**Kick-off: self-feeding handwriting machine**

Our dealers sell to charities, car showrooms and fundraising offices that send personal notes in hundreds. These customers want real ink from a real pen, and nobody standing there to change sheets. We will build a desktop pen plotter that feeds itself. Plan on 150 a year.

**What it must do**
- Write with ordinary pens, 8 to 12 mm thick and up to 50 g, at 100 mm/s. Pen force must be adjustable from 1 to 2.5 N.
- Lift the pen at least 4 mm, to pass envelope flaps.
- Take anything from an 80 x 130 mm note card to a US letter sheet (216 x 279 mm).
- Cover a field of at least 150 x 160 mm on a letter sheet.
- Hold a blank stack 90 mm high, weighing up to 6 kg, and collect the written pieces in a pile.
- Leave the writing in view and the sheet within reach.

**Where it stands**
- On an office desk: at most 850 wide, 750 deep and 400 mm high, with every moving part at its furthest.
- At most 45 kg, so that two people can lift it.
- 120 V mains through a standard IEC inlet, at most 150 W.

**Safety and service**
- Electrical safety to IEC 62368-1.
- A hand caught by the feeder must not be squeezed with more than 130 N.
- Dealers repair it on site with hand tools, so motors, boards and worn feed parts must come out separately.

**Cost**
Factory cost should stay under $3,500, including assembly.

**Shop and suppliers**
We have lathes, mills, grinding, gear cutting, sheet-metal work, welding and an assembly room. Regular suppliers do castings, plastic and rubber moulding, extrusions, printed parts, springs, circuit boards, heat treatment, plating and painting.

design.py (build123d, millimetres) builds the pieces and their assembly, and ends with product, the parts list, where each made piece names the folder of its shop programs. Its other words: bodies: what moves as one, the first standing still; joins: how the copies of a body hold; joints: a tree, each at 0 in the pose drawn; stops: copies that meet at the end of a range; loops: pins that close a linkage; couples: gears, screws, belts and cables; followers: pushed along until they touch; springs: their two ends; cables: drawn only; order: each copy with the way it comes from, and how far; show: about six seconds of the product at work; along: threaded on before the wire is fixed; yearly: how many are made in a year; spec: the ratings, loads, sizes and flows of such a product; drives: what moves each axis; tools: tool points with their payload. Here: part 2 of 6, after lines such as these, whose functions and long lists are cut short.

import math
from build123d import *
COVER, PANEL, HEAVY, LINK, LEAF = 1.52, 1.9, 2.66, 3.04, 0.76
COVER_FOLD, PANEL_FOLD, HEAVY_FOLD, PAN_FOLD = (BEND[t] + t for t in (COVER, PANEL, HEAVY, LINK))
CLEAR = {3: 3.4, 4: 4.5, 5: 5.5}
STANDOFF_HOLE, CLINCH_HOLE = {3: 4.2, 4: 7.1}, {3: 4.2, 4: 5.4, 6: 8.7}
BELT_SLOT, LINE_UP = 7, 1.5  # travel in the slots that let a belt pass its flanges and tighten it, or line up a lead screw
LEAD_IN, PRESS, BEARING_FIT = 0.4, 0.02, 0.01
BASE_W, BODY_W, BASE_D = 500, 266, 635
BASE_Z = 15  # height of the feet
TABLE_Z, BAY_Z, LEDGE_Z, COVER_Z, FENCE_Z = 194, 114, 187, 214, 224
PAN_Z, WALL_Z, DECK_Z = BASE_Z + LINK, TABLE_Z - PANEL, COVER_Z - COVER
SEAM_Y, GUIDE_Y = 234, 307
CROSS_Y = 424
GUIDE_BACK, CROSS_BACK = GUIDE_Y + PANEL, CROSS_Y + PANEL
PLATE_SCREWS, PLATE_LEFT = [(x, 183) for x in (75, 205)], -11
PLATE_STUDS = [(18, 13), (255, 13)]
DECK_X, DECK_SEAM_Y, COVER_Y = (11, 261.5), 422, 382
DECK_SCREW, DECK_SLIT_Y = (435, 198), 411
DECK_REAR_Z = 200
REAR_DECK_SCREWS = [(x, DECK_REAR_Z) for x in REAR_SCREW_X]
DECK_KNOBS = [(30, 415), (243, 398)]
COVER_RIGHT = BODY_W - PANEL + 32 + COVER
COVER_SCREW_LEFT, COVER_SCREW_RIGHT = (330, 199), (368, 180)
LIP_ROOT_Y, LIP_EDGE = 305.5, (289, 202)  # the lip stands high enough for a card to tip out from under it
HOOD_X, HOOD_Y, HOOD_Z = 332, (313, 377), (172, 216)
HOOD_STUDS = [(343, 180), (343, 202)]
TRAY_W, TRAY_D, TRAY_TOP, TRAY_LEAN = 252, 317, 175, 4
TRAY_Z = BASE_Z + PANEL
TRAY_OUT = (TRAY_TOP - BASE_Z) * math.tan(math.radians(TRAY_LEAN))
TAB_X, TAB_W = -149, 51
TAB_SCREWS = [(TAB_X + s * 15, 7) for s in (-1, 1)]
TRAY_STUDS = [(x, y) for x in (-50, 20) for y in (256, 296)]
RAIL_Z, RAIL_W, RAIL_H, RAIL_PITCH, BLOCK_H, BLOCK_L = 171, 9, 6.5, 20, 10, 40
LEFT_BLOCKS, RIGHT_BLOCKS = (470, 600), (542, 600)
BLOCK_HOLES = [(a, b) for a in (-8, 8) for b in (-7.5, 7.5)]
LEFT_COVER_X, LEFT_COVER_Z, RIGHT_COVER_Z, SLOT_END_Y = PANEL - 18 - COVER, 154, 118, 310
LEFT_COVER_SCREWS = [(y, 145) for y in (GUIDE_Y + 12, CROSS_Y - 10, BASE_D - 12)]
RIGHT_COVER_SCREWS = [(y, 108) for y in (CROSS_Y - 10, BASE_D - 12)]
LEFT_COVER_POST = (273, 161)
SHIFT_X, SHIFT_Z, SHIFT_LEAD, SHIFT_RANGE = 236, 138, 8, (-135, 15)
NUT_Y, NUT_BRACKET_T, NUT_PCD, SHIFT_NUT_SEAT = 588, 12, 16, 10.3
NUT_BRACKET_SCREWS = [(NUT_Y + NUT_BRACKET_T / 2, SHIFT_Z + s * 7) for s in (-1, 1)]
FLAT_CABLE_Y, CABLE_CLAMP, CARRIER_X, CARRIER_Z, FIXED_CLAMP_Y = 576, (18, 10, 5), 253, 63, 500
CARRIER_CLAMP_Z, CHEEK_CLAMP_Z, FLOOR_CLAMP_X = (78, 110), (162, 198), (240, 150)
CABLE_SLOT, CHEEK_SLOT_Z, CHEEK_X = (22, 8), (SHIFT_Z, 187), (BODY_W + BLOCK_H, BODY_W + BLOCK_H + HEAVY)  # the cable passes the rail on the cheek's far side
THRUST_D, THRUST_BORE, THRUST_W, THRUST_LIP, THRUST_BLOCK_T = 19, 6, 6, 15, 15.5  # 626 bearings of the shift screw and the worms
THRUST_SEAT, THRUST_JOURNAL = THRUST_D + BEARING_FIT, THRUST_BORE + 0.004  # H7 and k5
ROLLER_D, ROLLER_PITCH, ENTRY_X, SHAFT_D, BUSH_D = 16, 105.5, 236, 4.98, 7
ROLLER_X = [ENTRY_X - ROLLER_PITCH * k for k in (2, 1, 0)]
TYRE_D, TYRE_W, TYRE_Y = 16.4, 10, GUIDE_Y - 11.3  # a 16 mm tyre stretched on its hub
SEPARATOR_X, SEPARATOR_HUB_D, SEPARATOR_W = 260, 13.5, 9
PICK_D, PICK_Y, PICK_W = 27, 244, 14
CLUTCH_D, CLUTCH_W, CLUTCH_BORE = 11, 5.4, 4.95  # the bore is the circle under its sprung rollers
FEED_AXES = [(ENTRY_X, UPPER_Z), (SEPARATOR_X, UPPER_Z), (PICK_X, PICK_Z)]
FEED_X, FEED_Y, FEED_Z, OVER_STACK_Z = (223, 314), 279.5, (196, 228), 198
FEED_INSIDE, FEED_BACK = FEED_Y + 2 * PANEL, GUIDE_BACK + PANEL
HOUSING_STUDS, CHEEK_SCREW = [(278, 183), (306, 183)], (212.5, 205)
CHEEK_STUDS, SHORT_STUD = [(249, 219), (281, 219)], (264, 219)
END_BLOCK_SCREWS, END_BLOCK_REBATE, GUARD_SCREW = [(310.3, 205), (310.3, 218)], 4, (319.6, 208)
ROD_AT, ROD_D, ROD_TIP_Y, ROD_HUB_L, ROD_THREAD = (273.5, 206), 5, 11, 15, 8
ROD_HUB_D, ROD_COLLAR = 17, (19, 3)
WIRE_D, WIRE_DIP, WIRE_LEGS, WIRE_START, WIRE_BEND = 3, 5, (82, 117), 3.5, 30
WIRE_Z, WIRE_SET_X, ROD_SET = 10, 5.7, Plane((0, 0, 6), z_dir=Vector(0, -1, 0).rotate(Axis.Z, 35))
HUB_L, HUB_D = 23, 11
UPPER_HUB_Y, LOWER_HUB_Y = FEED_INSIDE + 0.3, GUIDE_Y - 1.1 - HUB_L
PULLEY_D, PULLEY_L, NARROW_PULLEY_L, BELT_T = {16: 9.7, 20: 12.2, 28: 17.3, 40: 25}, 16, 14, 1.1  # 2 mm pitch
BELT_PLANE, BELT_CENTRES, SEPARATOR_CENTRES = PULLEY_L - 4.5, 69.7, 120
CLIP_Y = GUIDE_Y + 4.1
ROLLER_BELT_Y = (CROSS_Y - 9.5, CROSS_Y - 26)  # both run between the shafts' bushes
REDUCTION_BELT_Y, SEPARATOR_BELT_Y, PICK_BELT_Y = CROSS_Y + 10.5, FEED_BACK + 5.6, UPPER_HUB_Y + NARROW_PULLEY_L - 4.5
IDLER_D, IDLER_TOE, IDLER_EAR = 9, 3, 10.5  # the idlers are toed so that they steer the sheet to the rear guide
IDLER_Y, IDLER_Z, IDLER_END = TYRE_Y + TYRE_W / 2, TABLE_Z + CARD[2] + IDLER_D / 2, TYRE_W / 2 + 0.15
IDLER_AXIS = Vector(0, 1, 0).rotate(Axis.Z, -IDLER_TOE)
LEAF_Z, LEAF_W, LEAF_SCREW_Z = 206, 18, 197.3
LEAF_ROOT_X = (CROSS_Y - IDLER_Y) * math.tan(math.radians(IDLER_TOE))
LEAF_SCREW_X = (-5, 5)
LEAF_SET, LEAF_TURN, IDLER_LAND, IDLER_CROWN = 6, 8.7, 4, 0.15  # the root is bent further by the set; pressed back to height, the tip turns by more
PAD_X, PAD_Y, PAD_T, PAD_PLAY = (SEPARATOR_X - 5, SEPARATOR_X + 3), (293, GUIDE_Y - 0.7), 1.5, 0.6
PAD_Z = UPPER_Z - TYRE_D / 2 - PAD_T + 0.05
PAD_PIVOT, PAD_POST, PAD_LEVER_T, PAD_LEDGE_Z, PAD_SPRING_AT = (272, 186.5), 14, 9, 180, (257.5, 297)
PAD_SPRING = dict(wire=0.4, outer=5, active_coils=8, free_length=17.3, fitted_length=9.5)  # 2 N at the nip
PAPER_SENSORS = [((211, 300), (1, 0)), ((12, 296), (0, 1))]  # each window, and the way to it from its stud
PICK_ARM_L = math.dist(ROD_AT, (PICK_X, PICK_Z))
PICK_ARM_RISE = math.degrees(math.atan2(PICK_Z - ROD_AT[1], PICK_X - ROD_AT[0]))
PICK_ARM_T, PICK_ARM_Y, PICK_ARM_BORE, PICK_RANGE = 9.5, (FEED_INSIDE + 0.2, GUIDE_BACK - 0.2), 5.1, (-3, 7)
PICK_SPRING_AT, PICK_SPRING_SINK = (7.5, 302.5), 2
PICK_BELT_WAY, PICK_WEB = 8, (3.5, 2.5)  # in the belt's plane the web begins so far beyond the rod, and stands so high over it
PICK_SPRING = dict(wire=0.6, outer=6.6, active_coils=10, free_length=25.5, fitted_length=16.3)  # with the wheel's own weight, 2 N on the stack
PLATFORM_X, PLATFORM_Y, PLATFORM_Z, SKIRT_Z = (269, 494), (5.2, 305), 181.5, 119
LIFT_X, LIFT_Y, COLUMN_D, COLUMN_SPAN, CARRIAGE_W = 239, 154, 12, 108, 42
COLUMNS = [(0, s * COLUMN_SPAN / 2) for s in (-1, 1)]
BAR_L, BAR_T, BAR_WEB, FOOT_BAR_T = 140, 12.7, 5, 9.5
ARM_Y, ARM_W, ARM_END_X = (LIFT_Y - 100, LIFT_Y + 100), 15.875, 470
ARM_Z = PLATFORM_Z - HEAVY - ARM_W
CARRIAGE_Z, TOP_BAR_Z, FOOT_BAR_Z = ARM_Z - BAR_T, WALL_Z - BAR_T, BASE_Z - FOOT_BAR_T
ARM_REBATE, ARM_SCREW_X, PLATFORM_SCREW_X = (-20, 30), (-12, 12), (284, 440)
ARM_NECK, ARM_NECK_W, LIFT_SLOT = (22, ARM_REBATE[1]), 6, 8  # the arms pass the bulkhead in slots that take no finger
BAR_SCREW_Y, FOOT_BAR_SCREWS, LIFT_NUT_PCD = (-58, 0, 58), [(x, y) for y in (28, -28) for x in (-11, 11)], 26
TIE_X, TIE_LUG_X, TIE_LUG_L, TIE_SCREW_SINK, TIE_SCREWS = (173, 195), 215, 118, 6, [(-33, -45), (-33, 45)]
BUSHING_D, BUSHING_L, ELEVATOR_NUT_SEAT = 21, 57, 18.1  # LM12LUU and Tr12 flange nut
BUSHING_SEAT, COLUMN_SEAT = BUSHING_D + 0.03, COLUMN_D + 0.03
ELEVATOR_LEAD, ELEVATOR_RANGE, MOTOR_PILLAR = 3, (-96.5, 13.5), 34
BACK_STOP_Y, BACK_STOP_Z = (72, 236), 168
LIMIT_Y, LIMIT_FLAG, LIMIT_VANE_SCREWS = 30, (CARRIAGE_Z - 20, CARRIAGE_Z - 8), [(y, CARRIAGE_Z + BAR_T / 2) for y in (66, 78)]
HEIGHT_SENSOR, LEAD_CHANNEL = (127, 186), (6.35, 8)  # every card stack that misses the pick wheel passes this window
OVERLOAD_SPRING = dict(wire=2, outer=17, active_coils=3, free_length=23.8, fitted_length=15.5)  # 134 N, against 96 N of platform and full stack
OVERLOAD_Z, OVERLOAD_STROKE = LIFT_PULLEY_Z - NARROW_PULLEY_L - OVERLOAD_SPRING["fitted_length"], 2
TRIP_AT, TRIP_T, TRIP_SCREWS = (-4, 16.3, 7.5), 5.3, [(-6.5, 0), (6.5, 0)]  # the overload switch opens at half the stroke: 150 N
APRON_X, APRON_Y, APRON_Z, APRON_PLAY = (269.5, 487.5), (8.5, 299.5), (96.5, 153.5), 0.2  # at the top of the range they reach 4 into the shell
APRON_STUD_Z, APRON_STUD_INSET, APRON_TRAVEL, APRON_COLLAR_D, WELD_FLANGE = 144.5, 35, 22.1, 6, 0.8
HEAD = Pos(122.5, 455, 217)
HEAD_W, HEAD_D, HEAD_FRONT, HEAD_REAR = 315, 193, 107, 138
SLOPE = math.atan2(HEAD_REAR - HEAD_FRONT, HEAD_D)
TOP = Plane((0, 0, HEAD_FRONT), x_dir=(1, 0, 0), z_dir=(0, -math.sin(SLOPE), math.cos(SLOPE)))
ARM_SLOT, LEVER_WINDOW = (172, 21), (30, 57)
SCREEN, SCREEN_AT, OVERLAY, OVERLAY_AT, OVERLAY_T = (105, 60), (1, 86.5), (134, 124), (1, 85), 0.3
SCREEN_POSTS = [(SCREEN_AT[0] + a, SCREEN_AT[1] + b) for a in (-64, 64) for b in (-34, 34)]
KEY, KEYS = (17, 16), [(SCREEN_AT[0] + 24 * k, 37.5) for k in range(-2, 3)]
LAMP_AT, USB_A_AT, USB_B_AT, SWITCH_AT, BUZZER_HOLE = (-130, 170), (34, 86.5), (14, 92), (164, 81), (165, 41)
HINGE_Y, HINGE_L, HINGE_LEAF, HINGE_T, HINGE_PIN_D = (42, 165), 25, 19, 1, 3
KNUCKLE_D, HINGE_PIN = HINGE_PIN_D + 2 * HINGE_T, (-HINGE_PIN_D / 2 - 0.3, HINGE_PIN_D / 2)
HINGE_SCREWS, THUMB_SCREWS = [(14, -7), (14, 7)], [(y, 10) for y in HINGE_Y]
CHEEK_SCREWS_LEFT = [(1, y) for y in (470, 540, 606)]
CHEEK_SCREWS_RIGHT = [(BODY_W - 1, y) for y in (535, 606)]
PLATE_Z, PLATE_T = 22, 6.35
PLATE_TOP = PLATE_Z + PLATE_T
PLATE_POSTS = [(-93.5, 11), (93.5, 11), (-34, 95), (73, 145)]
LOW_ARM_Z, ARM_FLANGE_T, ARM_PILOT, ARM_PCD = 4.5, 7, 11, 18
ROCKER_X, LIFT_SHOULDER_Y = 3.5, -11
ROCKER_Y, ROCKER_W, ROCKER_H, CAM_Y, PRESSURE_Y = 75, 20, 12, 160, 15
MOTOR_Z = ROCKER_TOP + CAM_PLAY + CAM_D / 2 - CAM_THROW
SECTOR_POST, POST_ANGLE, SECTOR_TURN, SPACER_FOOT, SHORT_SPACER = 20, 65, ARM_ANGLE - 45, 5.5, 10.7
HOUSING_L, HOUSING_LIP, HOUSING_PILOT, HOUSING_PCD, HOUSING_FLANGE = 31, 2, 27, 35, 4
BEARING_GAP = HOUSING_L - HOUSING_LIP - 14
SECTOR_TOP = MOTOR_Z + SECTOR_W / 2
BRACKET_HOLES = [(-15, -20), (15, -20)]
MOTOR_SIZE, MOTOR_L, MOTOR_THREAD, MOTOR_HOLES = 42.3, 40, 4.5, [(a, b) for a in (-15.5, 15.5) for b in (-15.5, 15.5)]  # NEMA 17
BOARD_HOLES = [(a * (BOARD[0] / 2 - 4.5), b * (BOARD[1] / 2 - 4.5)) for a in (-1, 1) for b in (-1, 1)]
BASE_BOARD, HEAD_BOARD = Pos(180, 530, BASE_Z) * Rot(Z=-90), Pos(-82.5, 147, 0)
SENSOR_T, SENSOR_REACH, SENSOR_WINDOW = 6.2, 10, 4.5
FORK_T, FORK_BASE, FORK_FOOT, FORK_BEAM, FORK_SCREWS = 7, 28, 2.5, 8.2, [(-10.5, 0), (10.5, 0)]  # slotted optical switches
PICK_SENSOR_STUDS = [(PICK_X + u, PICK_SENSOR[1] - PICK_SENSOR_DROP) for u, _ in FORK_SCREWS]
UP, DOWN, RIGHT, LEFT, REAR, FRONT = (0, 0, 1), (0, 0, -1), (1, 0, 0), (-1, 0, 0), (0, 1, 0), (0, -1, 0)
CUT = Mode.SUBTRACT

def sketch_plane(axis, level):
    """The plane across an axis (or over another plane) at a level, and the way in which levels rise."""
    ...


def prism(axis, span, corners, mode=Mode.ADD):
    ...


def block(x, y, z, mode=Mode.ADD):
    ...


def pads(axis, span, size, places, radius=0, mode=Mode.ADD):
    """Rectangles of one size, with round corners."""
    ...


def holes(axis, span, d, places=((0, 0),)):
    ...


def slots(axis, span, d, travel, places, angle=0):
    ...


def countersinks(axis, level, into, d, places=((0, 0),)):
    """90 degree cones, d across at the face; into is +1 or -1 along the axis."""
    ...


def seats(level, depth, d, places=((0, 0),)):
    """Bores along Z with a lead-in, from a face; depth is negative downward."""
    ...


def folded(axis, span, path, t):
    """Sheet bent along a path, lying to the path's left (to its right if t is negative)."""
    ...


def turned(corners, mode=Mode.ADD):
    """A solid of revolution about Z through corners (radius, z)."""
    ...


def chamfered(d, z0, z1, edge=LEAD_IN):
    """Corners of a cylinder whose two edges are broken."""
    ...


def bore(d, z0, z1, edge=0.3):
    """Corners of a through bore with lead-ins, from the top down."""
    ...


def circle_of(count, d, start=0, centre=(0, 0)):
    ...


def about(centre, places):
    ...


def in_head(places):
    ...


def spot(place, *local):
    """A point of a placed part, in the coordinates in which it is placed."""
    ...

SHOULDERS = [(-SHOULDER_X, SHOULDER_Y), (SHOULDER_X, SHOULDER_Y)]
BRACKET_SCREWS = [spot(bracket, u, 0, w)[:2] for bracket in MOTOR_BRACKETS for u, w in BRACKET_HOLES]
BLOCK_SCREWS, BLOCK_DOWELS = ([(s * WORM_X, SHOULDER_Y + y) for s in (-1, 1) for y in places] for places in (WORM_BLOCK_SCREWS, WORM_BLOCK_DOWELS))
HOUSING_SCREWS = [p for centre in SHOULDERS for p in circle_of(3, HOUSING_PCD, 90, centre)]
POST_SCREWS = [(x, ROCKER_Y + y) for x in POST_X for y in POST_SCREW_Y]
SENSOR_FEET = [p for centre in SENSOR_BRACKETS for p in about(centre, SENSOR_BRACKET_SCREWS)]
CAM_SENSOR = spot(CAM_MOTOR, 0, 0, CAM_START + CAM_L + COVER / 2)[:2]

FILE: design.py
def make_writing_plate():
    z, y0, rear = (WALL_Z, TABLE_Z), PANEL + PANEL_FOLD, GUIDE_Y - 0.2
    with BuildPart() as part:
        prism("Z", z, [(PLATE_LEFT, PANEL, 22), (12, PANEL), (12, y0 + 1.5), (14, y0 + 1.5), (14, y0), (244, y0), (244, y0 + 1.5), (246, y0 + 1.5), (246, PANEL),
                       (BODY_W, PANEL, 1), (BODY_W, rear), (3, rear), (3, 296), (PLATE_LEFT, 296, 3)])
        folded("X", (14, 244), [(y0 + 5, TABLE_Z), (PANEL, TABLE_Z), (PANEL, 175)], PANEL)
        holes("Y", (0, y0), CLINCH_HOLE[4], PLATE_SCREWS)
        pads("Y", (0, y0), (TIE_X[1] - TIE_X[0] + 4, 12), [(sum(TIE_X) / 2, TOP_BAR_Z - 5)], 1, CUT)  # clears the top tie
        pads("Z", z, (14, 30), [(x, rear) for x in ROLLER_X], 2, CUT)
        left, right, front = PAD_X[0] - PAD_PLAY, PAD_X[1] + PAD_PLAY, PAD_Y[0] - PAD_PLAY
        prism("Z", z, [(left, front), (right, front), (right, rear), (left - 5, rear)], CUT)  # the slanted edge lifts the sheet off the pad
        holes("Z", z, SENSOR_WINDOW, [place for place, _ in PAPER_SENSORS])
        holes("Z", z, 3, PLATE_STUDS + [(x - u * SENSOR_REACH, y - v * SENSOR_REACH) for (x, y), (u, v) in PAPER_SENSORS])
    return part.part


def make_separator_pad():
    """Holds back a second sheet.."""
    with BuildPart() as part:
        block((0, PAD_X[1] - PAD_X[0]), (0, PAD_Y[1] - PAD_Y[0]), (0, PAD_T))
    return part.part


def make_pad_lever():
    """About its pivot in the bulkhead's face. The pivot lies along the feed, so that the pad can't tip and its drag doesn't alter the nip.."""
    (left, right), (front, rear), half = (x - BODY_W for x in PAD_X), (y - PAD_PIVOT[0] for y in PAD_Y), PAD_LEVER_T / 2
    with BuildPart() as part:
        block((0.2 - PAD_POST, right), (-half, rear), (-half, half))
        block((left, right), (front, rear), (half, PAD_Z - PAD_PIVOT[1]))
        holes("X", (-PAD_POST, 0), STANDOFF_HOLE[3] + 0.1)
        holes("Z", (-half, PAD_LEDGE_Z + PAD_SPRING["fitted_length"] - PAD_PIVOT[1]), PAD_SPRING["outer"] + 0.8, [(PAD_SPRING_AT[0] - BODY_W, PAD_SPRING_AT[1] - PAD_PIVOT[0])])
    return part.part


# Covers
def make_left_rail_cover():
    x, y = LEFT_COVER_X, (SEAM_Y + 1, BASE_D)
    with BuildPart() as part:
        folded("Y", y, [(-COVER, LEFT_COVER_Z - 16), (-COVER, LEFT_COVER_Z), (x, LEFT_COVER_Z), (x, LEDGE_Z), (-0.5, LEDGE_Z)], -COVER)
        block((x, 0), (SLOT_END_Y, BASE_D), (LEDGE_Z - COVER_FOLD, LEDGE_Z), CUT)
        holes("X", (-COVER, 0), CLEAR[4], LEFT_COVER_SCREWS)
        holes("X", (x, x + COVER), CLEAR[3], [LEFT_COVER_POST])
    return part.part


def make_right_rail_cover():
    leg = BODY_W + COVER
    with BuildPart() as part:
        folded("Y", (COVER_Y + 1, BASE_D), [(leg, RIGHT_COVER_Z - 18), (leg, RIGHT_COVER_Z), (COVER_RIGHT, RIGHT_COVER_Z), (COVER_RIGHT, LEDGE_Z), (286, LEDGE_Z)], COVER)
        holes("X", (BODY_W, leg), CLEAR[4], RIGHT_COVER_SCREWS)
    return part.part


DECK_SECTION = [(DECK_X[1], LEDGE_Z + 0.3), (DECK_X[1], DECK_Z), (DECK_X[0], DECK_Z), (DECK_X[0], LEDGE_Z + 0.3)]


def make_rear_deck():
    rear = BASE_D + COVER
    with BuildPart() as part:
        folded("Y", (DECK_SEAM_Y + 0.3, rear - COVER_FOLD - 1), DECK_SECTION, COVER)
        folded("X", (DECK_X[0] + 4, DECK_X[1] - 4), [(rear, DECK_REAR_Z - 8), (rear, DECK_Z), (rear - 10, DECK_Z)], COVER)
        holes("X", DECK_X, CLEAR[4], [DECK_SCREW])
        holes("Y", (BASE_D, rear), CLEAR[4], REAR_DECK_SCREWS)
    return part.part


def make_middle_deck():
    with BuildPart() as part:
        folded("Y", (COVER_Y + 0.3, DECK_SEAM_Y - 0.3), DECK_SECTION, COVER)
        holes("Z", (DECK_Z - COVER, DECK_Z), CLEAR[4], DECK_KNOBS)
        pads("X", (DECK_X[0], DECK_X[0] + COVER), (2, 30), [(DECK_SLIT_Y, LEDGE_Z)], mode=CUT)
    return part.part


def make_transport_cover():
    left, right, top = DECK_X[0], COVER_RIGHT, (COVER_Z - COVER, COVER_Z)
    x0, x1, nose, sill = left + COVER_FOLD, right - COVER_FOLD, 207, 200.5
    with BuildPart() as part:
        prism("Z", top, [(x0, 312), (nose, 312), (nose, 326), (220, 326), (220, 313), (288, 313), (288, 319), (x1, 319), (x1, COVER_Y), (x0, COVER_Y)])
        folded("X", (x0, nose), [(315, COVER_Z), (LIP_ROOT_Y, COVER_Z), LIP_EDGE], COVER)
        slope = Plane((0, *LIP_EDGE), x_dir=RIGHT, z_dir=(0, LIP_EDGE[1] - COVER_Z, LIP_ROOT_Y - LIP_EDGE[0]))
        prism(slope, (-3, 1), [(nose - 22, -1), (nose + 1, -1), (nose + 1, 13)], CUT)
        folded("Y", (GUIDE_Y, COVER_Y), [(x0 + 5, COVER_Z), (left, COVER_Z), (left, LEDGE_Z + 0.3)], COVER)
        prism("X", (left, left + COVER), [(GUIDE_Y, sill), (GUIDE_Y, COVER_Z - COVER_FOLD), (LIP_ROOT_Y - 4, COVER_Z - COVER_FOLD), LIP_EDGE, (LIP_EDGE[0], sill)])
        block((left, x0), (GUIDE_Y, 318), (LEDGE_Z, sill), CUT)
        folded("Y", (319, COVER_Y), [(right, 170), (right, COVER_Z), (x1 - 5, COVER_Z)], COVER)
        holes("X", (left, x0), CLEAR[3], [COVER_SCREW_LEFT])
        holes("X", (x1, right), CLEAR[3], [COVER_SCREW_RIGHT])
    return part.part


def make_sensor_hood():
    (front, rear), (low, top), left = HOOD_Y, HOOD_Z, COVER_RIGHT + 0.5
    with BuildPart() as part:
        folded("Y", (front, rear - COVER_FOLD - 1), [(HOOD_X, low), (HOOD_X, top), (left, top)], COVER)
        folded("X", (left, HOOD_X - COVER_FOLD - 1), [(rear, low), (rear, top), (rear - 10, top)], COVER)
        folded("Z", (low, top - 6), [(HOOD_X - COVER, front + 5), (HOOD_X - COVER, GUIDE_BACK), (HOOD_X + 17, GUIDE_BACK)], COVER)
        holes("Y", (GUIDE_BACK, front), CLEAR[3], HOOD_STUDS)
    return part.part


# Tray
def make_tray():
    y, lip = (PANEL_FOLD, TRAY_D - PANEL_FOLD), -TRAY_W + 6
    with BuildPart() as part:
        folded("Y", y, [(-TRAY_W - TRAY_OUT, TRAY_TOP), (-TRAY_W, BASE_Z), (-1, BASE_Z)], PANEL)
        fillet(part.edges().filter_by(lambda e: abs(e.length - PANEL) < 0.01 and e.center().Z > TRAY_TOP - 1), 4)
        block((-24, 0), (247, TRAY_D), (BASE_Z, TRAY_Z), CUT)
        folded("X", (lip, -1), [(y[0] + 5, TRAY_Z), (0, TRAY_Z), (0, 0)], PANEL)
        folded("X", (lip, -66), [(TRAY_D, 0), (TRAY_D, TRAY_Z), (y[1] - 5, TRAY_Z)], PANEL)
        holes("Y", (y[1], TRAY_D), CLINCH_HOLE[4], TAB_SCREWS)
        holes("Z", (BASE_Z, TRAY_Z), 4, TRAY_STUDS[:2])
    return part.part


def make_tray_tab():
    with BuildPart() as part:
        folded("X", (-TAB_W / 2, TAB_W / 2), [(TRAY_OUT, TRAY_TOP), (0, TRAY_Z + 3), (0, 1)], HEAVY)
        fillet(part.edges().filter_by(lambda e: abs(e.length - HEAVY) < 0.01 and e.center().Z > TRAY_TOP - 1), 4)
        holes("Y", (0, HEAVY), CLEAR[4], [(x - TAB_X, z) for x, z in TAB_SCREWS])
    return part.part


def make_tray_bracket():
    with BuildPart() as part:
        pads("Z", (-LINK, 0), (92, 70), [(-15, 278)], 4)
        holes("Z", (-LINK, 0), CLEAR[4], TRAY_STUDS)
    return part.part


# Elevator
LIFT_NUT_SCREWS = circle_of(4, LIFT_NUT_PCD, 45)
PLATFORM_SCREWS = [(PLATFORM_SCREW_X[0], ARM_Y[0])] + [(x, ARM_Y[1]) for x in PLATFORM_SCREW_X]  # the rear two lie under the stack
BACK_STOP_SCREWS = [(BACK_STOP_Y[0] + 20, BACK_STOP_Z), (BACK_STOP_Y[1] - 20, BACK_STOP_Z)]


def make_elevator_bar():
    """Top of the two columns, between top tie and bulkhead, with the lead screw's bearing, pockets that the bushings enter, and room for the height sensor and its lead.."""
    z, left, face, end, sensor = (0, BAR_T), TIE_SCREWS[0][0] - 8, BODY_W - HEAVY - LIFT_X, BAR_L / 2, HEIGHT_SENSOR[0] - LIFT_Y
    with BuildPart() as part:
        prism("Z", z, [(left, -end, 4), (face, -end, 1), (face, sensor - 18), (face - 11, sensor - 18, 5), (face - 11, sensor + 8, 5), (face, sensor + 8), (face, end, 1), (left, end, 4)])
        block((left, face), (sensor - LEAD_CHANNEL[0] / 2, sensor + LEAD_CHANNEL[0] / 2), (BAR_T - LEAD_CHANNEL[1], BAR_T), CUT)
        holes("Z", (0, BAR_T - BAR_WEB), BUSHING_D + 2, COLUMNS)
        holes("Z", z, COLUMN_SEAT, COLUMNS)
        seats(0, 7, 22 - BEARING_FIT)
        holes("Z", (0, 7.5), 18)
        holes("Z", z, 9)
        holes("Z", z, CLEAR[5], TIE_SCREWS)
        holes("Z", (BAR_T - TIE_SCREW_SINK, BAR_T), 9.5, TIE_SCREWS)
        holes("X", (face - 9, face), 3, [(y, BAR_T / 2) for y in BAR_SCREW_Y])
    return part.part


def make_foot_bar():
    """Lies under the pan, and seats the columns through its whole thickness.."""
    z = (0, FOOT_BAR_T)
    with BuildPart() as part:
        pads("Z", z, (34, BAR_L), [(0, 0)], 4)
        seats(FOOT_BAR_T, -FOOT_BAR_T, COLUMN_SEAT, COLUMNS)
        seats(FOOT_BAR_T, -7, 22 - BEARING_FIT)
        holes("Z", (FOOT_BAR_T - 7.5, FOOT_BAR_T), 18)
        holes("Z", z, 9)
        holes("Z", z, 4, FOOT_BAR_SCREWS)
    return part.part


def make_spring_seat():
    """Stands on the lower bearing's inner ring and turns with the elevator's screw."""
    flange, spigot = OVERLOAD_Z - BASE_Z, OVERLOAD_SPRING["outer"] - 2 * OVERLOAD_SPRING["wire"] - 0.6
    top = flange + OVERLOAD_SPRING["fitted_length"] - OVERLOAD_STROKE
    with BuildPart() as part:
        turned([(5.75, 0), (5.75, 0.5), *chamfered(OVERLOAD_SPRING["outer"], 0.5, flange, 0.2), (spigot / 2, flange), *chamfered(spigot, 0, top)[2:], (4.05, top), (4.05, 0)])
    return part.part


def make_switch_bracket():
    """Holds the overload switch under the pulley's flange."""
    x, y, z = TRIP_AT
    with BuildPart() as part:
        folded("X", (-17, 17), [(y, z + 5), (y, 0), (FOOT_BAR_SCREWS[0][1] + 6, 0)], PANEL)
        holes("Y", (y, y + PANEL), CLINCH_HOLE[3], about((x, z), TRIP_SCREWS))
        holes("Z", (0, PANEL), CLEAR[4], FOOT_BAR_SCREWS[:2])
    return part.part


def make_limit_vane():
    """On the carriage."""
    face, rear, (low, high), end = LIFT_X - CARRIAGE_W / 2, LIMIT_Y + COVER / 2, LIMIT_FLAG, LIMIT_VANE_SCREWS[1][0] + 6
    with BuildPart() as part:
        folded("Z", LIMIT_FLAG, [(BODY_W - HEAVY - FORK_BEAM + 3, rear), (face, rear), (face, rear + 8)], COVER)
        prism("X", (face - COVER, face), [(rear + 6, low), (end - 34, low), (end, CARRIAGE_Z, 2), (end, ARM_Z, 2), (end - 26, ARM_Z, 2), (rear + 6, high)])
        holes("X", (face - COVER, face), 3.2, LIMIT_VANE_SCREWS)
    return part.part


def make_elevator_carriage():
    with BuildPart() as part:
        pads("Z", (0, BAR_T), (CARRIAGE_W, ARM_Y[1] - ARM_Y[0] + ARM_W), [(0, 0)], 3)
        seats(BAR_T, -BAR_T, BUSHING_SEAT, COLUMNS)
        seats(BAR_T, -BAR_T, ELEVATOR_NUT_SEAT)
        holes("Z", (0, BAR_T), 3, LIFT_NUT_SCREWS)
        holes("Z", (0, BAR_T), 5, [(x, y - LIFT_Y) for x in ARM_SCREW_X for y in ARM_Y])
        holes("X", (-CARRIAGE_W / 2, 9 - CARRIAGE_W / 2), 3, about((-LIFT_Y, -CARRIAGE_Z), LIMIT_VANE_SCREWS))
    return part.part


def make_platform_arm(thread, screws):
    """Square bar, rebated where it rises under the writing plate, and necked in the bulkhead's slot.."""
    width = (-ARM_W / 2, ARM_W / 2)
    with BuildPart() as part:
        block((ARM_REBATE[0], ARM_END_X - LIFT_X), width, (0, ARM_W))
        block(ARM_REBATE, width, (BAR_T, ARM_W), CUT)
        for side in (-1, 1):
            block(ARM_NECK, (side * ARM_NECK_W / 2, side * ARM_W), (0, ARM_W), CUT)
        holes("Z", (0, BAR_T), CLEAR[5], [(x, 0) for x in ARM_SCREW_X])
        holes("Z", (BAR_T - 5.5, BAR_T), 9.5, [(x, 0) for x in ARM_SCREW_X])
        holes("Z", (0, ARM_W), thread, [(x - LIFT_X, 0) for x, _ in screws])
    return part.part


def make_front_platform_arm():
    return make_platform_arm(4, PLATFORM_SCREWS[:1])


def make_rear_platform_arm():
    return make_platform_arm(3, PLATFORM_SCREWS[1:])


def make_platform():
    (left, right), (front, rear), top = PLATFORM_X, PLATFORM_Y, PLATFORM_Z
    x0, x1, y0, y1, z = left + HEAVY_FOLD, right - HEAVY_FOLD, front + HEAVY_FOLD, rear - HEAVY_FOLD, (top - HEAVY, top)
    with BuildPart() as part:
        block((x0, x1), (y0, y1), z)
        folded("X", (x0, x1 - 1), [(rear, top - 22), (rear, top), (front, top), (front, SKIRT_Z)], HEAVY)
        folded("Y", (y0 + 1, y1 - 1), [(right, SKIRT_Z), (right, top), (x1 - 5, top)], HEAVY)
        block((left, right), (front, front + HEAVY), (SKIRT_Z, top - HEAVY_FOLD - 1.5))
        block((right - HEAVY, right), (front + HEAVY + 0.3, y0 + 5), (SKIRT_Z, top - HEAVY_FOLD - 1.5))
        slots("Z", z, CLEAR[4], 8, PLATFORM_SCREWS[:1], 90)
        holes("Z", z, CLEAR[3], PLATFORM_SCREWS[1:])
        countersinks("Z", top, -1, 6.8, PLATFORM_SCREWS[1:])
        holes("X", (x1, right), CLINCH_HOLE[3], BACK_STOP_SCREWS)
    return part.part


def apron_studs(span):
    return [(s * ((span[1] - span[0]) / 2 - APRON_STUD_INSET), 0) for s in (-1, 1)]


def make_apron(span, notches=()):
    """Hangs behind a skirt, and closes the slot that would open over the shell."""
    z, (low, top), play = (0, LINK), (level - APRON_STUD_Z for level in APRON_Z), 0.4
    with BuildPart() as part:
        pads("Z", z, (span[1] - span[0], top - low), [(0, (low + top) / 2)], 2)
        slots("Z", z, APRON_COLLAR_D + 2 * play, APRON_TRAVEL - 2 * play, about((0, -APRON_TRAVEL / 2), apron_studs(span)), 90)
        for x in notches:
            pads("Z", z, (10, 25), [(x, top)], 2, CUT)
    return part.part


def make_front_apron():
    return make_apron(APRON_X)


def make_side_apron():
    """Notched for the back stop's nuts."""
    return make_apron(APRON_Y, [sum(APRON_Y) / 2 - y for y, _ in BACK_STOP_SCREWS])


APRON_COLLAR_Z = (LINK + 2 * APRON_PLAY - WELD_FLANGE, 4.2)


def make_apron_collar():
    """Guides an apron's slot, and keeps the apron against its skirt.."""
    neck, top = APRON_COLLAR_Z
    with BuildPart() as part:
        turned([*chamfered(APRON_COLLAR_D, 0, neck, 0.2)[:2], (APRON_COLLAR_D / 2, neck), *chamfered(14, neck, top, 0.2), (1.55, top), (1.55, 0)])
    return part.part


def make_back_stop():
    with BuildPart() as part:
        pads("X", (0, HEAVY), (BACK_STOP_Y[1] - BACK_STOP_Y[0], 24), [(sum(BACK_STOP_Y) / 2, BACK_STOP_Z + 4)], 2)
        holes("X", (0, HEAVY), CLEAR[3], BACK_STOP_SCREWS)
        countersinks("X", HEAVY, -1, 6.8, BACK_STOP_SCREWS)
    return part.part


def make_spacer(d, hole, length):
    with BuildPart() as part:
        turned(chamfered(d, 0, length, 0.2) + [(hole / 2, length), (hole / 2, 0)])
    return part.part


def make_motor_pillar():
    return make_spacer(7, 3.4, MOTOR_PILLAR)


# Feed
def make_shaft(length, flats, grooves=()):
    """Ground shaft with flats for set screws, toward +X, and grooves for DIN 6799 size 4 clips."""
    with BuildPart() as part:
        turned([(0, 0), *chamfered(SHAFT_D, 0, length), (0, length)])
        for z in grooves:
            turned([(2, z), (3, z), (3, z + 0.8), (2, z + 0.8)], CUT)
        for span in flats:
            block((2, 3), (-3, 3), span, CUT)
    return part.part


def from_start(start, *spans):
    return [(a - start, b - start) for a, b in spans]


UPPER_SHAFT_Y, PICK_SHAFT_Y = FEED_Y - 1, PICK_Y - 5
PICK_CLIP_Y = (PICK_Y - 0.9, PICK_Y + PICK_W + 0.1)
HUB_SET_Z, PULLEY_SET_Z, NARROW_SET_Z, FLAT_L = 4, 3.5, 2.5, 7.5


def make_roller_shaft():
    end, inner = REDUCTION_BELT_Y + BELT_PLANE, [y - BELT_PLANE for y in ROLLER_BELT_Y]
    return make_shaft(end - LOWER_HUB_Y, from_start(LOWER_HUB_Y, (LOWER_HUB_Y, LOWER_HUB_Y + FLAT_L), *[(y, y + FLAT_L) for y in inner], (end - FLAT_L, end)), [CLIP_Y - LOWER_HUB_Y])


def make_upper_shaft():
    """Of the upper entry roller, which the sheet turns."""
    return make_shaft(FEED_BACK + 1 - UPPER_SHAFT_Y, from_start(UPPER_SHAFT_Y, (UPPER_HUB_Y, UPPER_HUB_Y + FLAT_L)))


def make_separator_shaft():
    """Hardened, for the clutch's rollers."""
    end = SEPARATOR_BELT_Y + BELT_PLANE
    return make_shaft(end - UPPER_SHAFT_Y, from_start(UPPER_SHAFT_Y, (UPPER_HUB_Y, UPPER_HUB_Y + FLAT_L), (end - FLAT_L, end)))

def make_pick_shaft():
    """Hardened, for the clutch's rollers. Its rear end is the flag of the stack's sensor."""
    hub = PICK_BELT_Y + BELT_PLANE
    return make_shaft(FEED_BACK + 5 - PICK_SHAFT_Y, from_start(PICK_SHAFT_Y, (hub - FLAT_L, hub)), [y - PICK_SHAFT_Y for y in PICK_CLIP_Y])


def make_roller_hub():
    with BuildPart() as part:
        turned(chamfered(HUB_D, 0, HUB_L) + bore(5, 0, HUB_L))
        holes("X", (0, HUB_D), 3, [(0, HUB_SET_Z)])
    return part.part


def make_clutch_hub(d, width):
    seat_r = (CLUTCH_D - 0.09) / 2  # grips the clutch's fluted shell
    with BuildPart() as part:
        turned([*chamfered(d, 0, width), (seat_r + 0.3, width), (seat_r, width - 0.3), (seat_r, width - CLUTCH_W), (2.55, width - CLUTCH_W), (2.55, 0)])
    return part.part


def make_pick_hub():
    return make_clutch_hub(20, PICK_W)


def make_separator_hub():
    return make_clutch_hub(SEPARATOR_HUB_D, SEPARATOR_W)


def make_pick_arm():
    """Fork round the pick pulley, with two eyes on the guide rod."""
    (front, rear), z, end = PICK_ARM_Y, (-PICK_ARM_T / 2, PICK_ARM_T / 2), PICK_ARM_L + 5
    inner = (PICK_BELT_Y + BELT_PLANE - PULLEY_L - 0.1, PICK_BELT_Y + BELT_PLANE + 0.1)
    way = (PICK_BELT_Y - PICK_BELT_WAY / 2, PICK_BELT_Y + PICK_BELT_WAY / 2)
    with BuildPart() as part:
        prism("Z", z, [(-4.3, front), (end, front), (end, inner[0]), (PICK_ARM_L - 13.8, inner[0], 2.5), (PICK_ARM_L - 11, inner[1], 2.5), (end, inner[1]), (end, rear), (-4.3, rear),
                       (-4.3, way[1]), (PICK_WEB[0], way[1], 2.5), (PICK_WEB[0], way[0], 2.5), (-4.3, way[0])])
        block((0, end), way, (PICK_WEB[1], z[1]), CUT)
        holes("Y", PICK_ARM_Y, PICK_ARM_BORE, [(0, 0), (PICK_ARM_L, 0)])
        holes("Z", (z[1] - PICK_SPRING_SINK, z[1]), PICK_SPRING["outer"] + 0.8, [PICK_SPRING_AT])
    return part.part


def pick_slot(span, play, stops):
    """Way of the pick shaft through a wall; with stops, its ends limit the arm's swing."""
    plane, way = sketch_plane("Y", span[0])
    short = stops * math.degrees(play / 2 / PICK_ARM_L)
    with BuildSketch(plane) as sketch:
        with BuildLine() as path:
            CenterArc(ROD_AT, PICK_ARM_L, PICK_ARM_RISE + PICK_RANGE[0] + short, PICK_RANGE[1] - PICK_RANGE[0] - 2 * short)
        SlotArc(path.line.edge(), SHAFT_D + play)
    extrude(sketch.sketch, span[1] - span[0], dir=way, mode=CUT)


def make_feed_housing():
    front, (low, top) = FEED_Y + PANEL, FEED_Z
    rear_wall = (GUIDE_BACK, FEED_BACK)
    with BuildPart() as part:
        folded("X", FEED_X, [(FEED_BACK, low - 0.5), (FEED_BACK, top), (front, top), (front, low)], PANEL)
        block((270, FEED_X[1]), rear_wall, (175, low))
        prism("Y", (front, FEED_INSIDE), [(BODY_W, low), (BODY_W + 3, OVER_STACK_Z), (FEED_X[1], OVER_STACK_Z), (FEED_X[1], low)], CUT)
        holes("Y", (front, FEED_BACK), BUSH_D, FEED_AXES[:2])
        pick_slot((front, FEED_INSIDE), 1.5, stops=False)
        pick_slot(rear_wall, 0.8, stops=True)
        holes("Y", (front, FEED_INSIDE), ROD_D + 0.2, [ROD_AT])
        holes("Y", rear_wall, 4.2, [ROD_AT])
        slots("Y", rear_wall, 4.1, 12, about((0, -6), HOUSING_STUDS), 90)  # open below: the feed head drops on until their ends sit on the studs
        holes("Y", rear_wall, CLEAR[3], END_BLOCK_SCREWS)
        holes("Y", rear_wall, 3, PICK_SENSOR_STUDS)
        holes("Z", (top - PANEL, top), 4.2, [(259, 290), (309, 290)])
        holes("Z", (top - PANEL, top), 5.5, [(294, 290)])
    return part.part


def make_feed_cheek():
    y, low = (FEED_Y, FEED_Y + PANEL), FEED_Z[0]
    with BuildPart() as part:
        folded("Z", (low + 3, 220), [(230, FEED_Y), (219, FEED_Y), (219, GUIDE_Y - PANEL), (208, GUIDE_Y - PANEL)], -PANEL)
        block((208, 213 + PANEL), (GUIDE_Y - PANEL, GUIDE_Y), (212, 220), CUT)
        prism("Y", y, [(225, low + 3), (231, low), (BODY_W, low), (BODY_W + 3, OVER_STACK_Z), (302, OVER_STACK_Z, 2), (302, 203, 1), (293, 203, 3), (293, 215), (285, 225, 3),
                       (244, 225, 2), (239, 220), (225, 220)])
        holes("Y", y, BUSH_D + 0.2, FEED_AXES[:2])
        holes("Y", y, ROD_D + 0.4, [ROD_AT])
        holes("Y", y, 3, [*CHEEK_STUDS, SHORT_STUD])
        holes("Y", (GUIDE_Y - PANEL, GUIDE_Y), CLEAR[3], [CHEEK_SCREW])
    return part.part


def make_end_block():
    y, end, top = (FEED_INSIDE + 0.2, GUIDE_BACK), FEED_X[1] + 0.2, FEED_Z[1] - 0.5
    with BuildPart() as part:
        prism("Z", (200, top), [(309, y[0]), (325, y[0], 1), (325, y[1], 1), (306.5, y[1]), (306.5, 302), (309, 297.5, 6)])
        block((306.5, end), y, (top - END_BLOCK_REBATE, top), CUT)
        holes("Y", (y[1] - 9, y[1]), 3, END_BLOCK_SCREWS)
        holes("Y", y, 5, [GUARD_SCREW])
    return part.part


def make_curl_guard():
    """Tab that keeps a curled sheet down ahead of the pick wheel."""
    with BuildPart() as part:
        prism("Z", (0, PANEL), [(-15, -8), (8, -8, 5), (8, 9, 5), (-15, 9, 1)])
        holes("Z", (0, PANEL), CLEAR[5])
    return part.part


def make_guard_spacer():
    return make_spacer(8, 5.3, 6.5)


def make_guide_rod():
    """Passes both walls of the feed housing; its shoulder and thread are at the rear one."""
    length = GUIDE_BACK - ROD_TIP_Y
    with BuildPart() as part:
        turned([(0, -ROD_THREAD), (1.5, -ROD_THREAD), (2, 0.5 - ROD_THREAD), (2, -1.6), (1.5, -1.6), (1.5, 0), (ROD_D / 2, 0), *chamfered(ROD_D, 0, length)[2:], (0, length)])
    return part.part


def make_rod_hub():
    with BuildPart() as part:
        turned([*chamfered(ROD_COLLAR[0], 0, ROD_COLLAR[1]), (ROD_HUB_D / 2, ROD_COLLAR[1]), *chamfered(ROD_HUB_D, 0, ROD_HUB_L)[2:], *bore(ROD_D + 0.1, 0, ROD_HUB_L)])
        holes("X", (0, 10), WIRE_D + 0.1, [(0, WIRE_Z)])
        holes("Z", (WIRE_Z, ROD_HUB_L), 3, [(WIRE_SET_X, 0)])
        holes(ROD_SET, (0, 10), 3)
    return part.part


def make_guide_wire():
    """Starts in the hub along +X and bends level."""
    dip = math.radians(WIRE_DIP)
    corner = (WIRE_START + WIRE_LEGS[0], 0)
    with BuildPart() as part:
        with BuildLine():
            FilletPolyline((WIRE_START, 0), corner, (corner[0] + WIRE_LEGS[1] * math.cos(dip), -WIRE_LEGS[1] * math.sin(dip)), radius=WIRE_BEND)
        with BuildSketch(Plane.YZ.offset(WIRE_START)):
            Circle(WIRE_D / 2)
        sweep()
    return part.part


def make_idler_leaf():
    """Leaf spring that presses an idler on the sheet with about 3 N."""
    half, z = LEAF_W / 2, (LEAF_Z - LEAF, LEAF_Z)
    along = Plane((0, IDLER_Y, 0), x_dir=IDLER_AXIS, z_dir=IDLER_AXIS.cross(Vector(UP)))
    tip, root = IDLER_EAR + 8, CROSS_Y - 8
    with BuildPart() as part:
        folded("X", (LEAF_ROOT_X - half, LEAF_ROOT_X + half), [(CROSS_Y, LEAF_SCREW_Z - 4.5), (CROSS_Y, LEAF_Z), (root, LEAF_Z)], LEAF)
        prism("Z", z, [*[tuple(along.from_local_coords((tip, 0, s * half)))[:2] for s in (-1, 1)], (LEAF_ROOT_X + half, root), (LEAF_ROOT_X - half, root)])
        folded(along, (-half, half), [(tip, LEAF_Z), (IDLER_EAR, LEAF_Z), (IDLER_EAR, IDLER_Z - 4)], LEAF)
        holes("Y", (CROSS_Y - LEAF, CROSS_Y), CLEAR[3], [(LEAF_ROOT_X + x, LEAF_SCREW_Z) for x in LEAF_SCREW_X])
        holes(Plane((0, IDLER_Y, IDLER_Z), z_dir=IDLER_AXIS), (IDLER_EAR - 1, IDLER_EAR + 2), 3.2)
    return part.part


def make_idler():
    """As wide as the tyre under it, and crowned, so that its rims stay off the sheet.."""
    r, rim = IDLER_D / 2, chamfered(IDLER_D - 2 * IDLER_CROWN, 0, TYRE_W)
    with BuildPart() as part:
        turned([*rim[:2], (r, (TYRE_W - IDLER_LAND) / 2), (r, (TYRE_W + IDLER_LAND) / 2), *rim[2:], *bore(5.1, 0, TYRE_W)])
    return part.part


def make_idler_sleeve():
    """The idler's axle, about the idler's middle."""
    with BuildPart() as part:
        turned([*chamfered(5, -IDLER_END, IDLER_END, 0.2)[:2], (2.5, IDLER_END), *chamfered(6.3, IDLER_END, IDLER_EAR, 0.2), (1.55, IDLER_EAR), (1.55, -IDLER_END)])
    return part.part


def make_tension_post(belt_y):
    """Stands in a slot of the cross wall, with a 626 bearing that runs on the back of a roller belt, and a groove for a DIN 6799 size 4 clip.."""
    shoulder, journal = CROSS_Y - belt_y - THRUST_W / 2, THRUST_BORE - BEARING_FIT
    groove, end = shoulder + THRUST_W, shoulder + THRUST_W + 2.5
    with BuildPart() as part:
        turned([(1.5, 0), *chamfered(9, 0, shoulder), (journal / 2, shoulder), *chamfered(journal, 0, end)[2:], (0, end), (0, 8), (1.5, 8)])
        turned([(2, groove), (4, groove), (4, groove + 0.8), (2, groove + 0.8)], CUT)
    return part.part


def make_short_tension_post():
    return make_tension_post(ROLLER_BELT_Y[0])


def make_long_tension_post():
    return make_tension_post(ROLLER_BELT_Y[1])


def make_leaf_clamp():
    with BuildPart() as part:
        pads("Z", (0, LINK), (LEAF_W + 1, 8), [(0, 0)], 1.5)
        holes("Z", (0, LINK), 3, [(x, 0) for x in LEAF_SCREW_X])
    return part.part


def make_short_spacer():
    """Journal for the bush in the backlash spring's hook.."""
    with BuildPart() as part:
        turned([*chamfered(8, 0, SPACER_FOOT, 0.2), (SHAFT_D / 2, SPACER_FOOT), *chamfered(SHAFT_D, 0, SHORT_SPACER, 0.2)[2:], (1.55, SHORT_SPACER), (1.55, 0)])
    return part.part


# Head shift
def make_left_cheek():
    x, top = -BLOCK_H - HEAVY, HEAD.position.Z
    with BuildPart() as part:
        folded("Y", (LEFT_BLOCKS[0] - 20, LEFT_BLOCKS[1] + 20), [(9, top), (x, top), (x, RAIL_Z - 13)], HEAVY)
        holes("X", (x, -BLOCK_H), CLEAR[3], [p for y in LEFT_BLOCKS for p in about((y, RAIL_Z), BLOCK_HOLES)])
        holes("Z", (top - HEAVY, top), CLINCH_HOLE[4], CHEEK_SCREWS_LEFT)
    return part.part


def make_right_cheek():
    x, top = CHEEK_X, HEAD.position.Z
    with BuildPart() as part:
        folded("Y", (RIGHT_BLOCKS[0] - 20, RIGHT_BLOCKS[1] + 20), [(x[1], SHIFT_Z - 14), (x[1], top), (BODY_W - 9, top)], HEAVY)
        block((BODY_W - 9, x[1]), (FLAT_CABLE_Y - 14, FLAT_CABLE_Y + 14), (top - 14, top), CUT)
        pads("X", x, CABLE_SLOT, [(FLAT_CABLE_Y, z) for z in CHEEK_SLOT_Z], 3, CUT)
        holes("X", x, CLEAR[3], [p for y in RIGHT_BLOCKS for p in about((y, RAIL_Z), BLOCK_HOLES)])
        slots("X", x, CLEAR[4], LINE_UP, NUT_BRACKET_SCREWS, 90)
        holes("Z", (top - HEAVY, top), CLINCH_HOLE[4], CHEEK_SCREWS_RIGHT)
    return part.part


SHIFT_NUT_SCREWS = circle_of(4, NUT_PCD, 45)


def make_nut_bracket():
    reach = BODY_W + BLOCK_H - SHIFT_X
    with BuildPart() as part:
        prism("Z", (0, NUT_BRACKET_T), [(-12, -12, 4), (reach, -12), (reach, 12), (-12, 12, 4)])
        seats(NUT_BRACKET_T, -NUT_BRACKET_T, SHIFT_NUT_SEAT)
        holes("Z", (0, NUT_BRACKET_T), 3, SHIFT_NUT_SCREWS)
        holes("X", (reach - 12, reach), 4, [(z - SHIFT_Z, NUT_BRACKET_T / 2) for _, z in NUT_BRACKET_SCREWS])
    return part.part


def make_thrust_block():
    """Holds the shift screw's two bearings against the cross wall.."""
    with BuildPart() as part:
        pads("Z", (0, THRUST_BLOCK_T), (40, 40), [(0, 0)], 4)
        seats(THRUST_BLOCK_T, -2 * THRUST_W, THRUST_SEAT)
        holes("Z", (0, THRUST_BLOCK_T), THRUST_LIP + 1)
        holes("Z", (0, THRUST_BLOCK_T), CLEAR[3], MOTOR_HOLES)
    return part.part


CARRIER_Y = NUT_Y + NUT_BRACKET_T
CARRIER_SCREWS = about((SHIFT_X, SHIFT_Z), SHIFT_NUT_SCREWS[2:])


def make_cable_carrier():
    """Hangs behind the nut bracket."""
    y, side = (CARRIER_Y, CARRIER_Y + COVER), (CARRIER_CLAMP_Z[0] - 6, CARRIER_CLAMP_Z[1] + 6)
    with BuildPart() as part:
        folded("X", (SHIFT_X - 12, SHIFT_X + 12), [(FLAT_CABLE_Y + 4, CARRIER_Z), (y[1], CARRIER_Z), (y[1], SHIFT_Z + 8)], COVER)
        folded("Z", side, [(CARRIER_X, FLAT_CABLE_Y - 9), (CARRIER_X, y[1]), (SHIFT_X, y[1])], COVER)
        holes("Y", y, 9, [(SHIFT_X, SHIFT_Z)])
        holes("Y", y, CLEAR[3], CARRIER_SCREWS)
    return part.part


# Head
HINGE_HOLES = [p for y in HINGE_Y for p in about((-HEAD_W / 2, y), HINGE_SCREWS)]


def make_head_floor():
    right, rear, z = HEAD_W / 2 - COVER, HEAD_D - COVER - 0.3, (0, PANEL)
    left = HINGE_T + 0.3 - right
    with BuildPart() as part:
        folded("Y", (COVER + 0.5, rear - PANEL_FOLD - 1), [(left, 18), (left, 0), (right, 0), (right, 18)], PANEL)
        folded("X", (left + 5, right - 5), [(rear - 10, 0), (rear, 0), (rear, 18)], PANEL)
        holes("X", (0, right), CLINCH_HOLE[4], THUMB_SCREWS)
        holes("Z", z, CLINCH_HOLE[3], HINGE_HOLES)
        holes("Z", z, CLEAR[4], in_head(CHEEK_SCREWS_LEFT + CHEEK_SCREWS_RIGHT))
        holes("Z", z, STANDOFF_HOLE[4], PLATE_POSTS)
        holes("Z", z, STANDOFF_HOLE[3], [spot(HEAD_BOARD, *p)[:2] for p in BOARD_HOLES])
        pads("Z", z, CABLE_SLOT[::-1], in_head([(BODY_W, FLAT_CABLE_Y)]), 3, CUT)
    return part.part


def make_head_cover():
    """Hinged along its lower left edge, and screwed shut on the right."""
    side, run = HEAD_W / 2, HEAD_D / math.cos(SLOPE)
    along_top = Plane(TOP.origin, x_dir=RIGHT, z_dir=TOP.y_dir)
    with BuildPart() as part:
        folded("X", (-side + COVER_FOLD, side - COVER_FOLD), [(HEAD_D, 0), (HEAD_D, HEAD_REAR), (0, HEAD_FRONT), (0, 0)], COVER)
        folded(along_top, (3.2, run - 4.2), [(-side, 12), (-side, 0), (side, 0), (side, 12)], COVER)
        for x in (-side, side - COVER):
            prism("X", (x, x + COVER), [(0, 0), (HEAD_D, 0), (HEAD_D, HEAD_REAR - 4), (0, HEAD_FRONT - 4)])
        for y, height in ((0, HEAD_FRONT), (HEAD_D - COVER, HEAD_REAR)):
            block((-side + COVER + 0.25, side - COVER - 0.25), (y, y + COVER), (0, height - 4.5))
        front, left, top = (0, COVER), (-side, -side + COVER), (-COVER, 0)
        block((-ARM_SLOT[0] / 2, ARM_SLOT[0] / 2), front, (0, ARM_SLOT[1]), CUT)
        block((ROCKER_X - LEVER_WINDOW[0] / 2, ROCKER_X + LEVER_WINDOW[0] / 2), front, (0, LEVER_WINDOW[1]), CUT)
        pads("Y", front, (15, 8), [USB_A_AT], mode=CUT)
        pads("X", left, (12.5, 11.5), [USB_B_AT], mode=CUT)
        pads("X", left, (12.9, 19.2), [SWITCH_AT], mode=CUT)
        holes("X", left, 4.2, [BUZZER_HOLE])
        pads("X", left, (HINGE_L + 1, 2 * (KNUCKLE_D - HINGE_T) + 0.6), [(y, 0) for y in HINGE_Y], mode=CUT)
        holes("X", (0, side), CLEAR[4], THUMB_SCREWS)
        pads("Y", (HEAD_D - COVER, HEAD_D), (4, 30), [(10 * k, 95) for k in range(-6, 7)], 1.9, CUT)  # vents
        pads(TOP, top, (SCREEN[0] + 1, SCREEN[1] + 1), [SCREEN_AT], mode=CUT)
        pads(TOP, top, (7, 3), KEYS, 1, CUT)
        holes(TOP, top, STANDOFF_HOLE[3], SCREEN_POSTS)
        holes(TOP, top, 16.2, [LAMP_AT])
    return part.part


def make_overlay():
    with BuildPart() as part:
        pads("Z", (0, OVERLAY_T), OVERLAY, [OVERLAY_AT], 4)
        pads("Z", (0, OVERLAY_T), SCREEN, [SCREEN_AT], 1, CUT)
        pads("Z", (0, OVERLAY_T), (KEY[0] + 0.6, KEY[1] + 0.6), KEYS, 2.3, CUT)
    return part.part


def make_head_plate():
    """Carries both shoulders, the rocker and the three motors.."""
    z = (0, PLATE_T)
    with BuildPart() as part:
        prism("Z", z, [(-100, 3, 5), (100, 3, 5), (100, 105, 5), (82, 105, 8), (82, 185, 5), (-9, 185, 5), (-9, CAM_Y + 8, 3), (-24, CAM_Y + 8, 4), (-24, CAM_Y - 8, 4), (-9, CAM_Y - 8, 3),
                       (-9, 105, 8), (-100, 105, 5)])
        seats(PLATE_T, -PLATE_T, HOUSING_PILOT, SHOULDERS)
        holes("Z", z, 3, [*HOUSING_SCREWS, *SENSOR_FEET, *about(CAM_SENSOR, FORK_SCREWS)])
        holes("Z", z, 3 - PRESS, BLOCK_DOWELS)
        holes("Z", z, 4, [(ROCKER_X, PRESSURE_Y)])
        holes("Z", z, CLEAR[4], [*PLATE_POSTS, *BRACKET_SCREWS, *POST_SCREWS, *BLOCK_SCREWS])
    return part.part


def make_motor_bracket():
    """About the middle of the motor's face.."""
    foot = PLATE_TOP - MOTOR_Z
    with BuildPart() as part:
        folded("X", (-23, 23), [(foot, -28), (foot, HEAVY), (22, HEAVY)], -HEAVY)
        holes("Z", (0, HEAVY), 22.3)
        holes("Z", (0, HEAVY), CLEAR[3], MOTOR_HOLES)
        holes("Y", (foot, foot + HEAVY), CLINCH_HOLE[4], BRACKET_HOLES)
    return part.part


def make_shoulder_housing():
    pilot, rim, seat_r = HOUSING_PILOT / 2 - 0.015, PLATE_T + HOUSING_FLANGE, (22 - BEARING_FIT) / 2
    with BuildPart() as part:
        turned([(9.5, 0), (pilot - 0.5, 0), (pilot, 0.5), (pilot, PLATE_T), *chamfered(42, PLATE_T, rim), (14, rim), (14, HOUSING_L - 0.5), (13.5, HOUSING_L),
                (11.5, HOUSING_L), (seat_r, HOUSING_L - 0.5), (seat_r, HOUSING_LIP), (9.5, HOUSING_LIP)])
        holes("Z", (PLATE_T, rim), CLEAR[3], circle_of(3, HOUSING_PCD, 90))
    return part.part


def make_distance_ring():
    """Between the outer rings of a shoulder's bearings.."""
    return make_spacer(21.9, 19, BEARING_GAP)


def make_preload_sleeve():
    """Between their inner rings."""
    return make_spacer(11.5, 8.1, BEARING_GAP - 0.05)


SHAFT_STEP, SHAFT_TOP = PLATE_Z + HOUSING_LIP - LOW_ARM_Z, SECTOR_TOP - 0.5 - LOW_ARM_Z
ARM_SCREWS = circle_of(4, ARM_PCD)
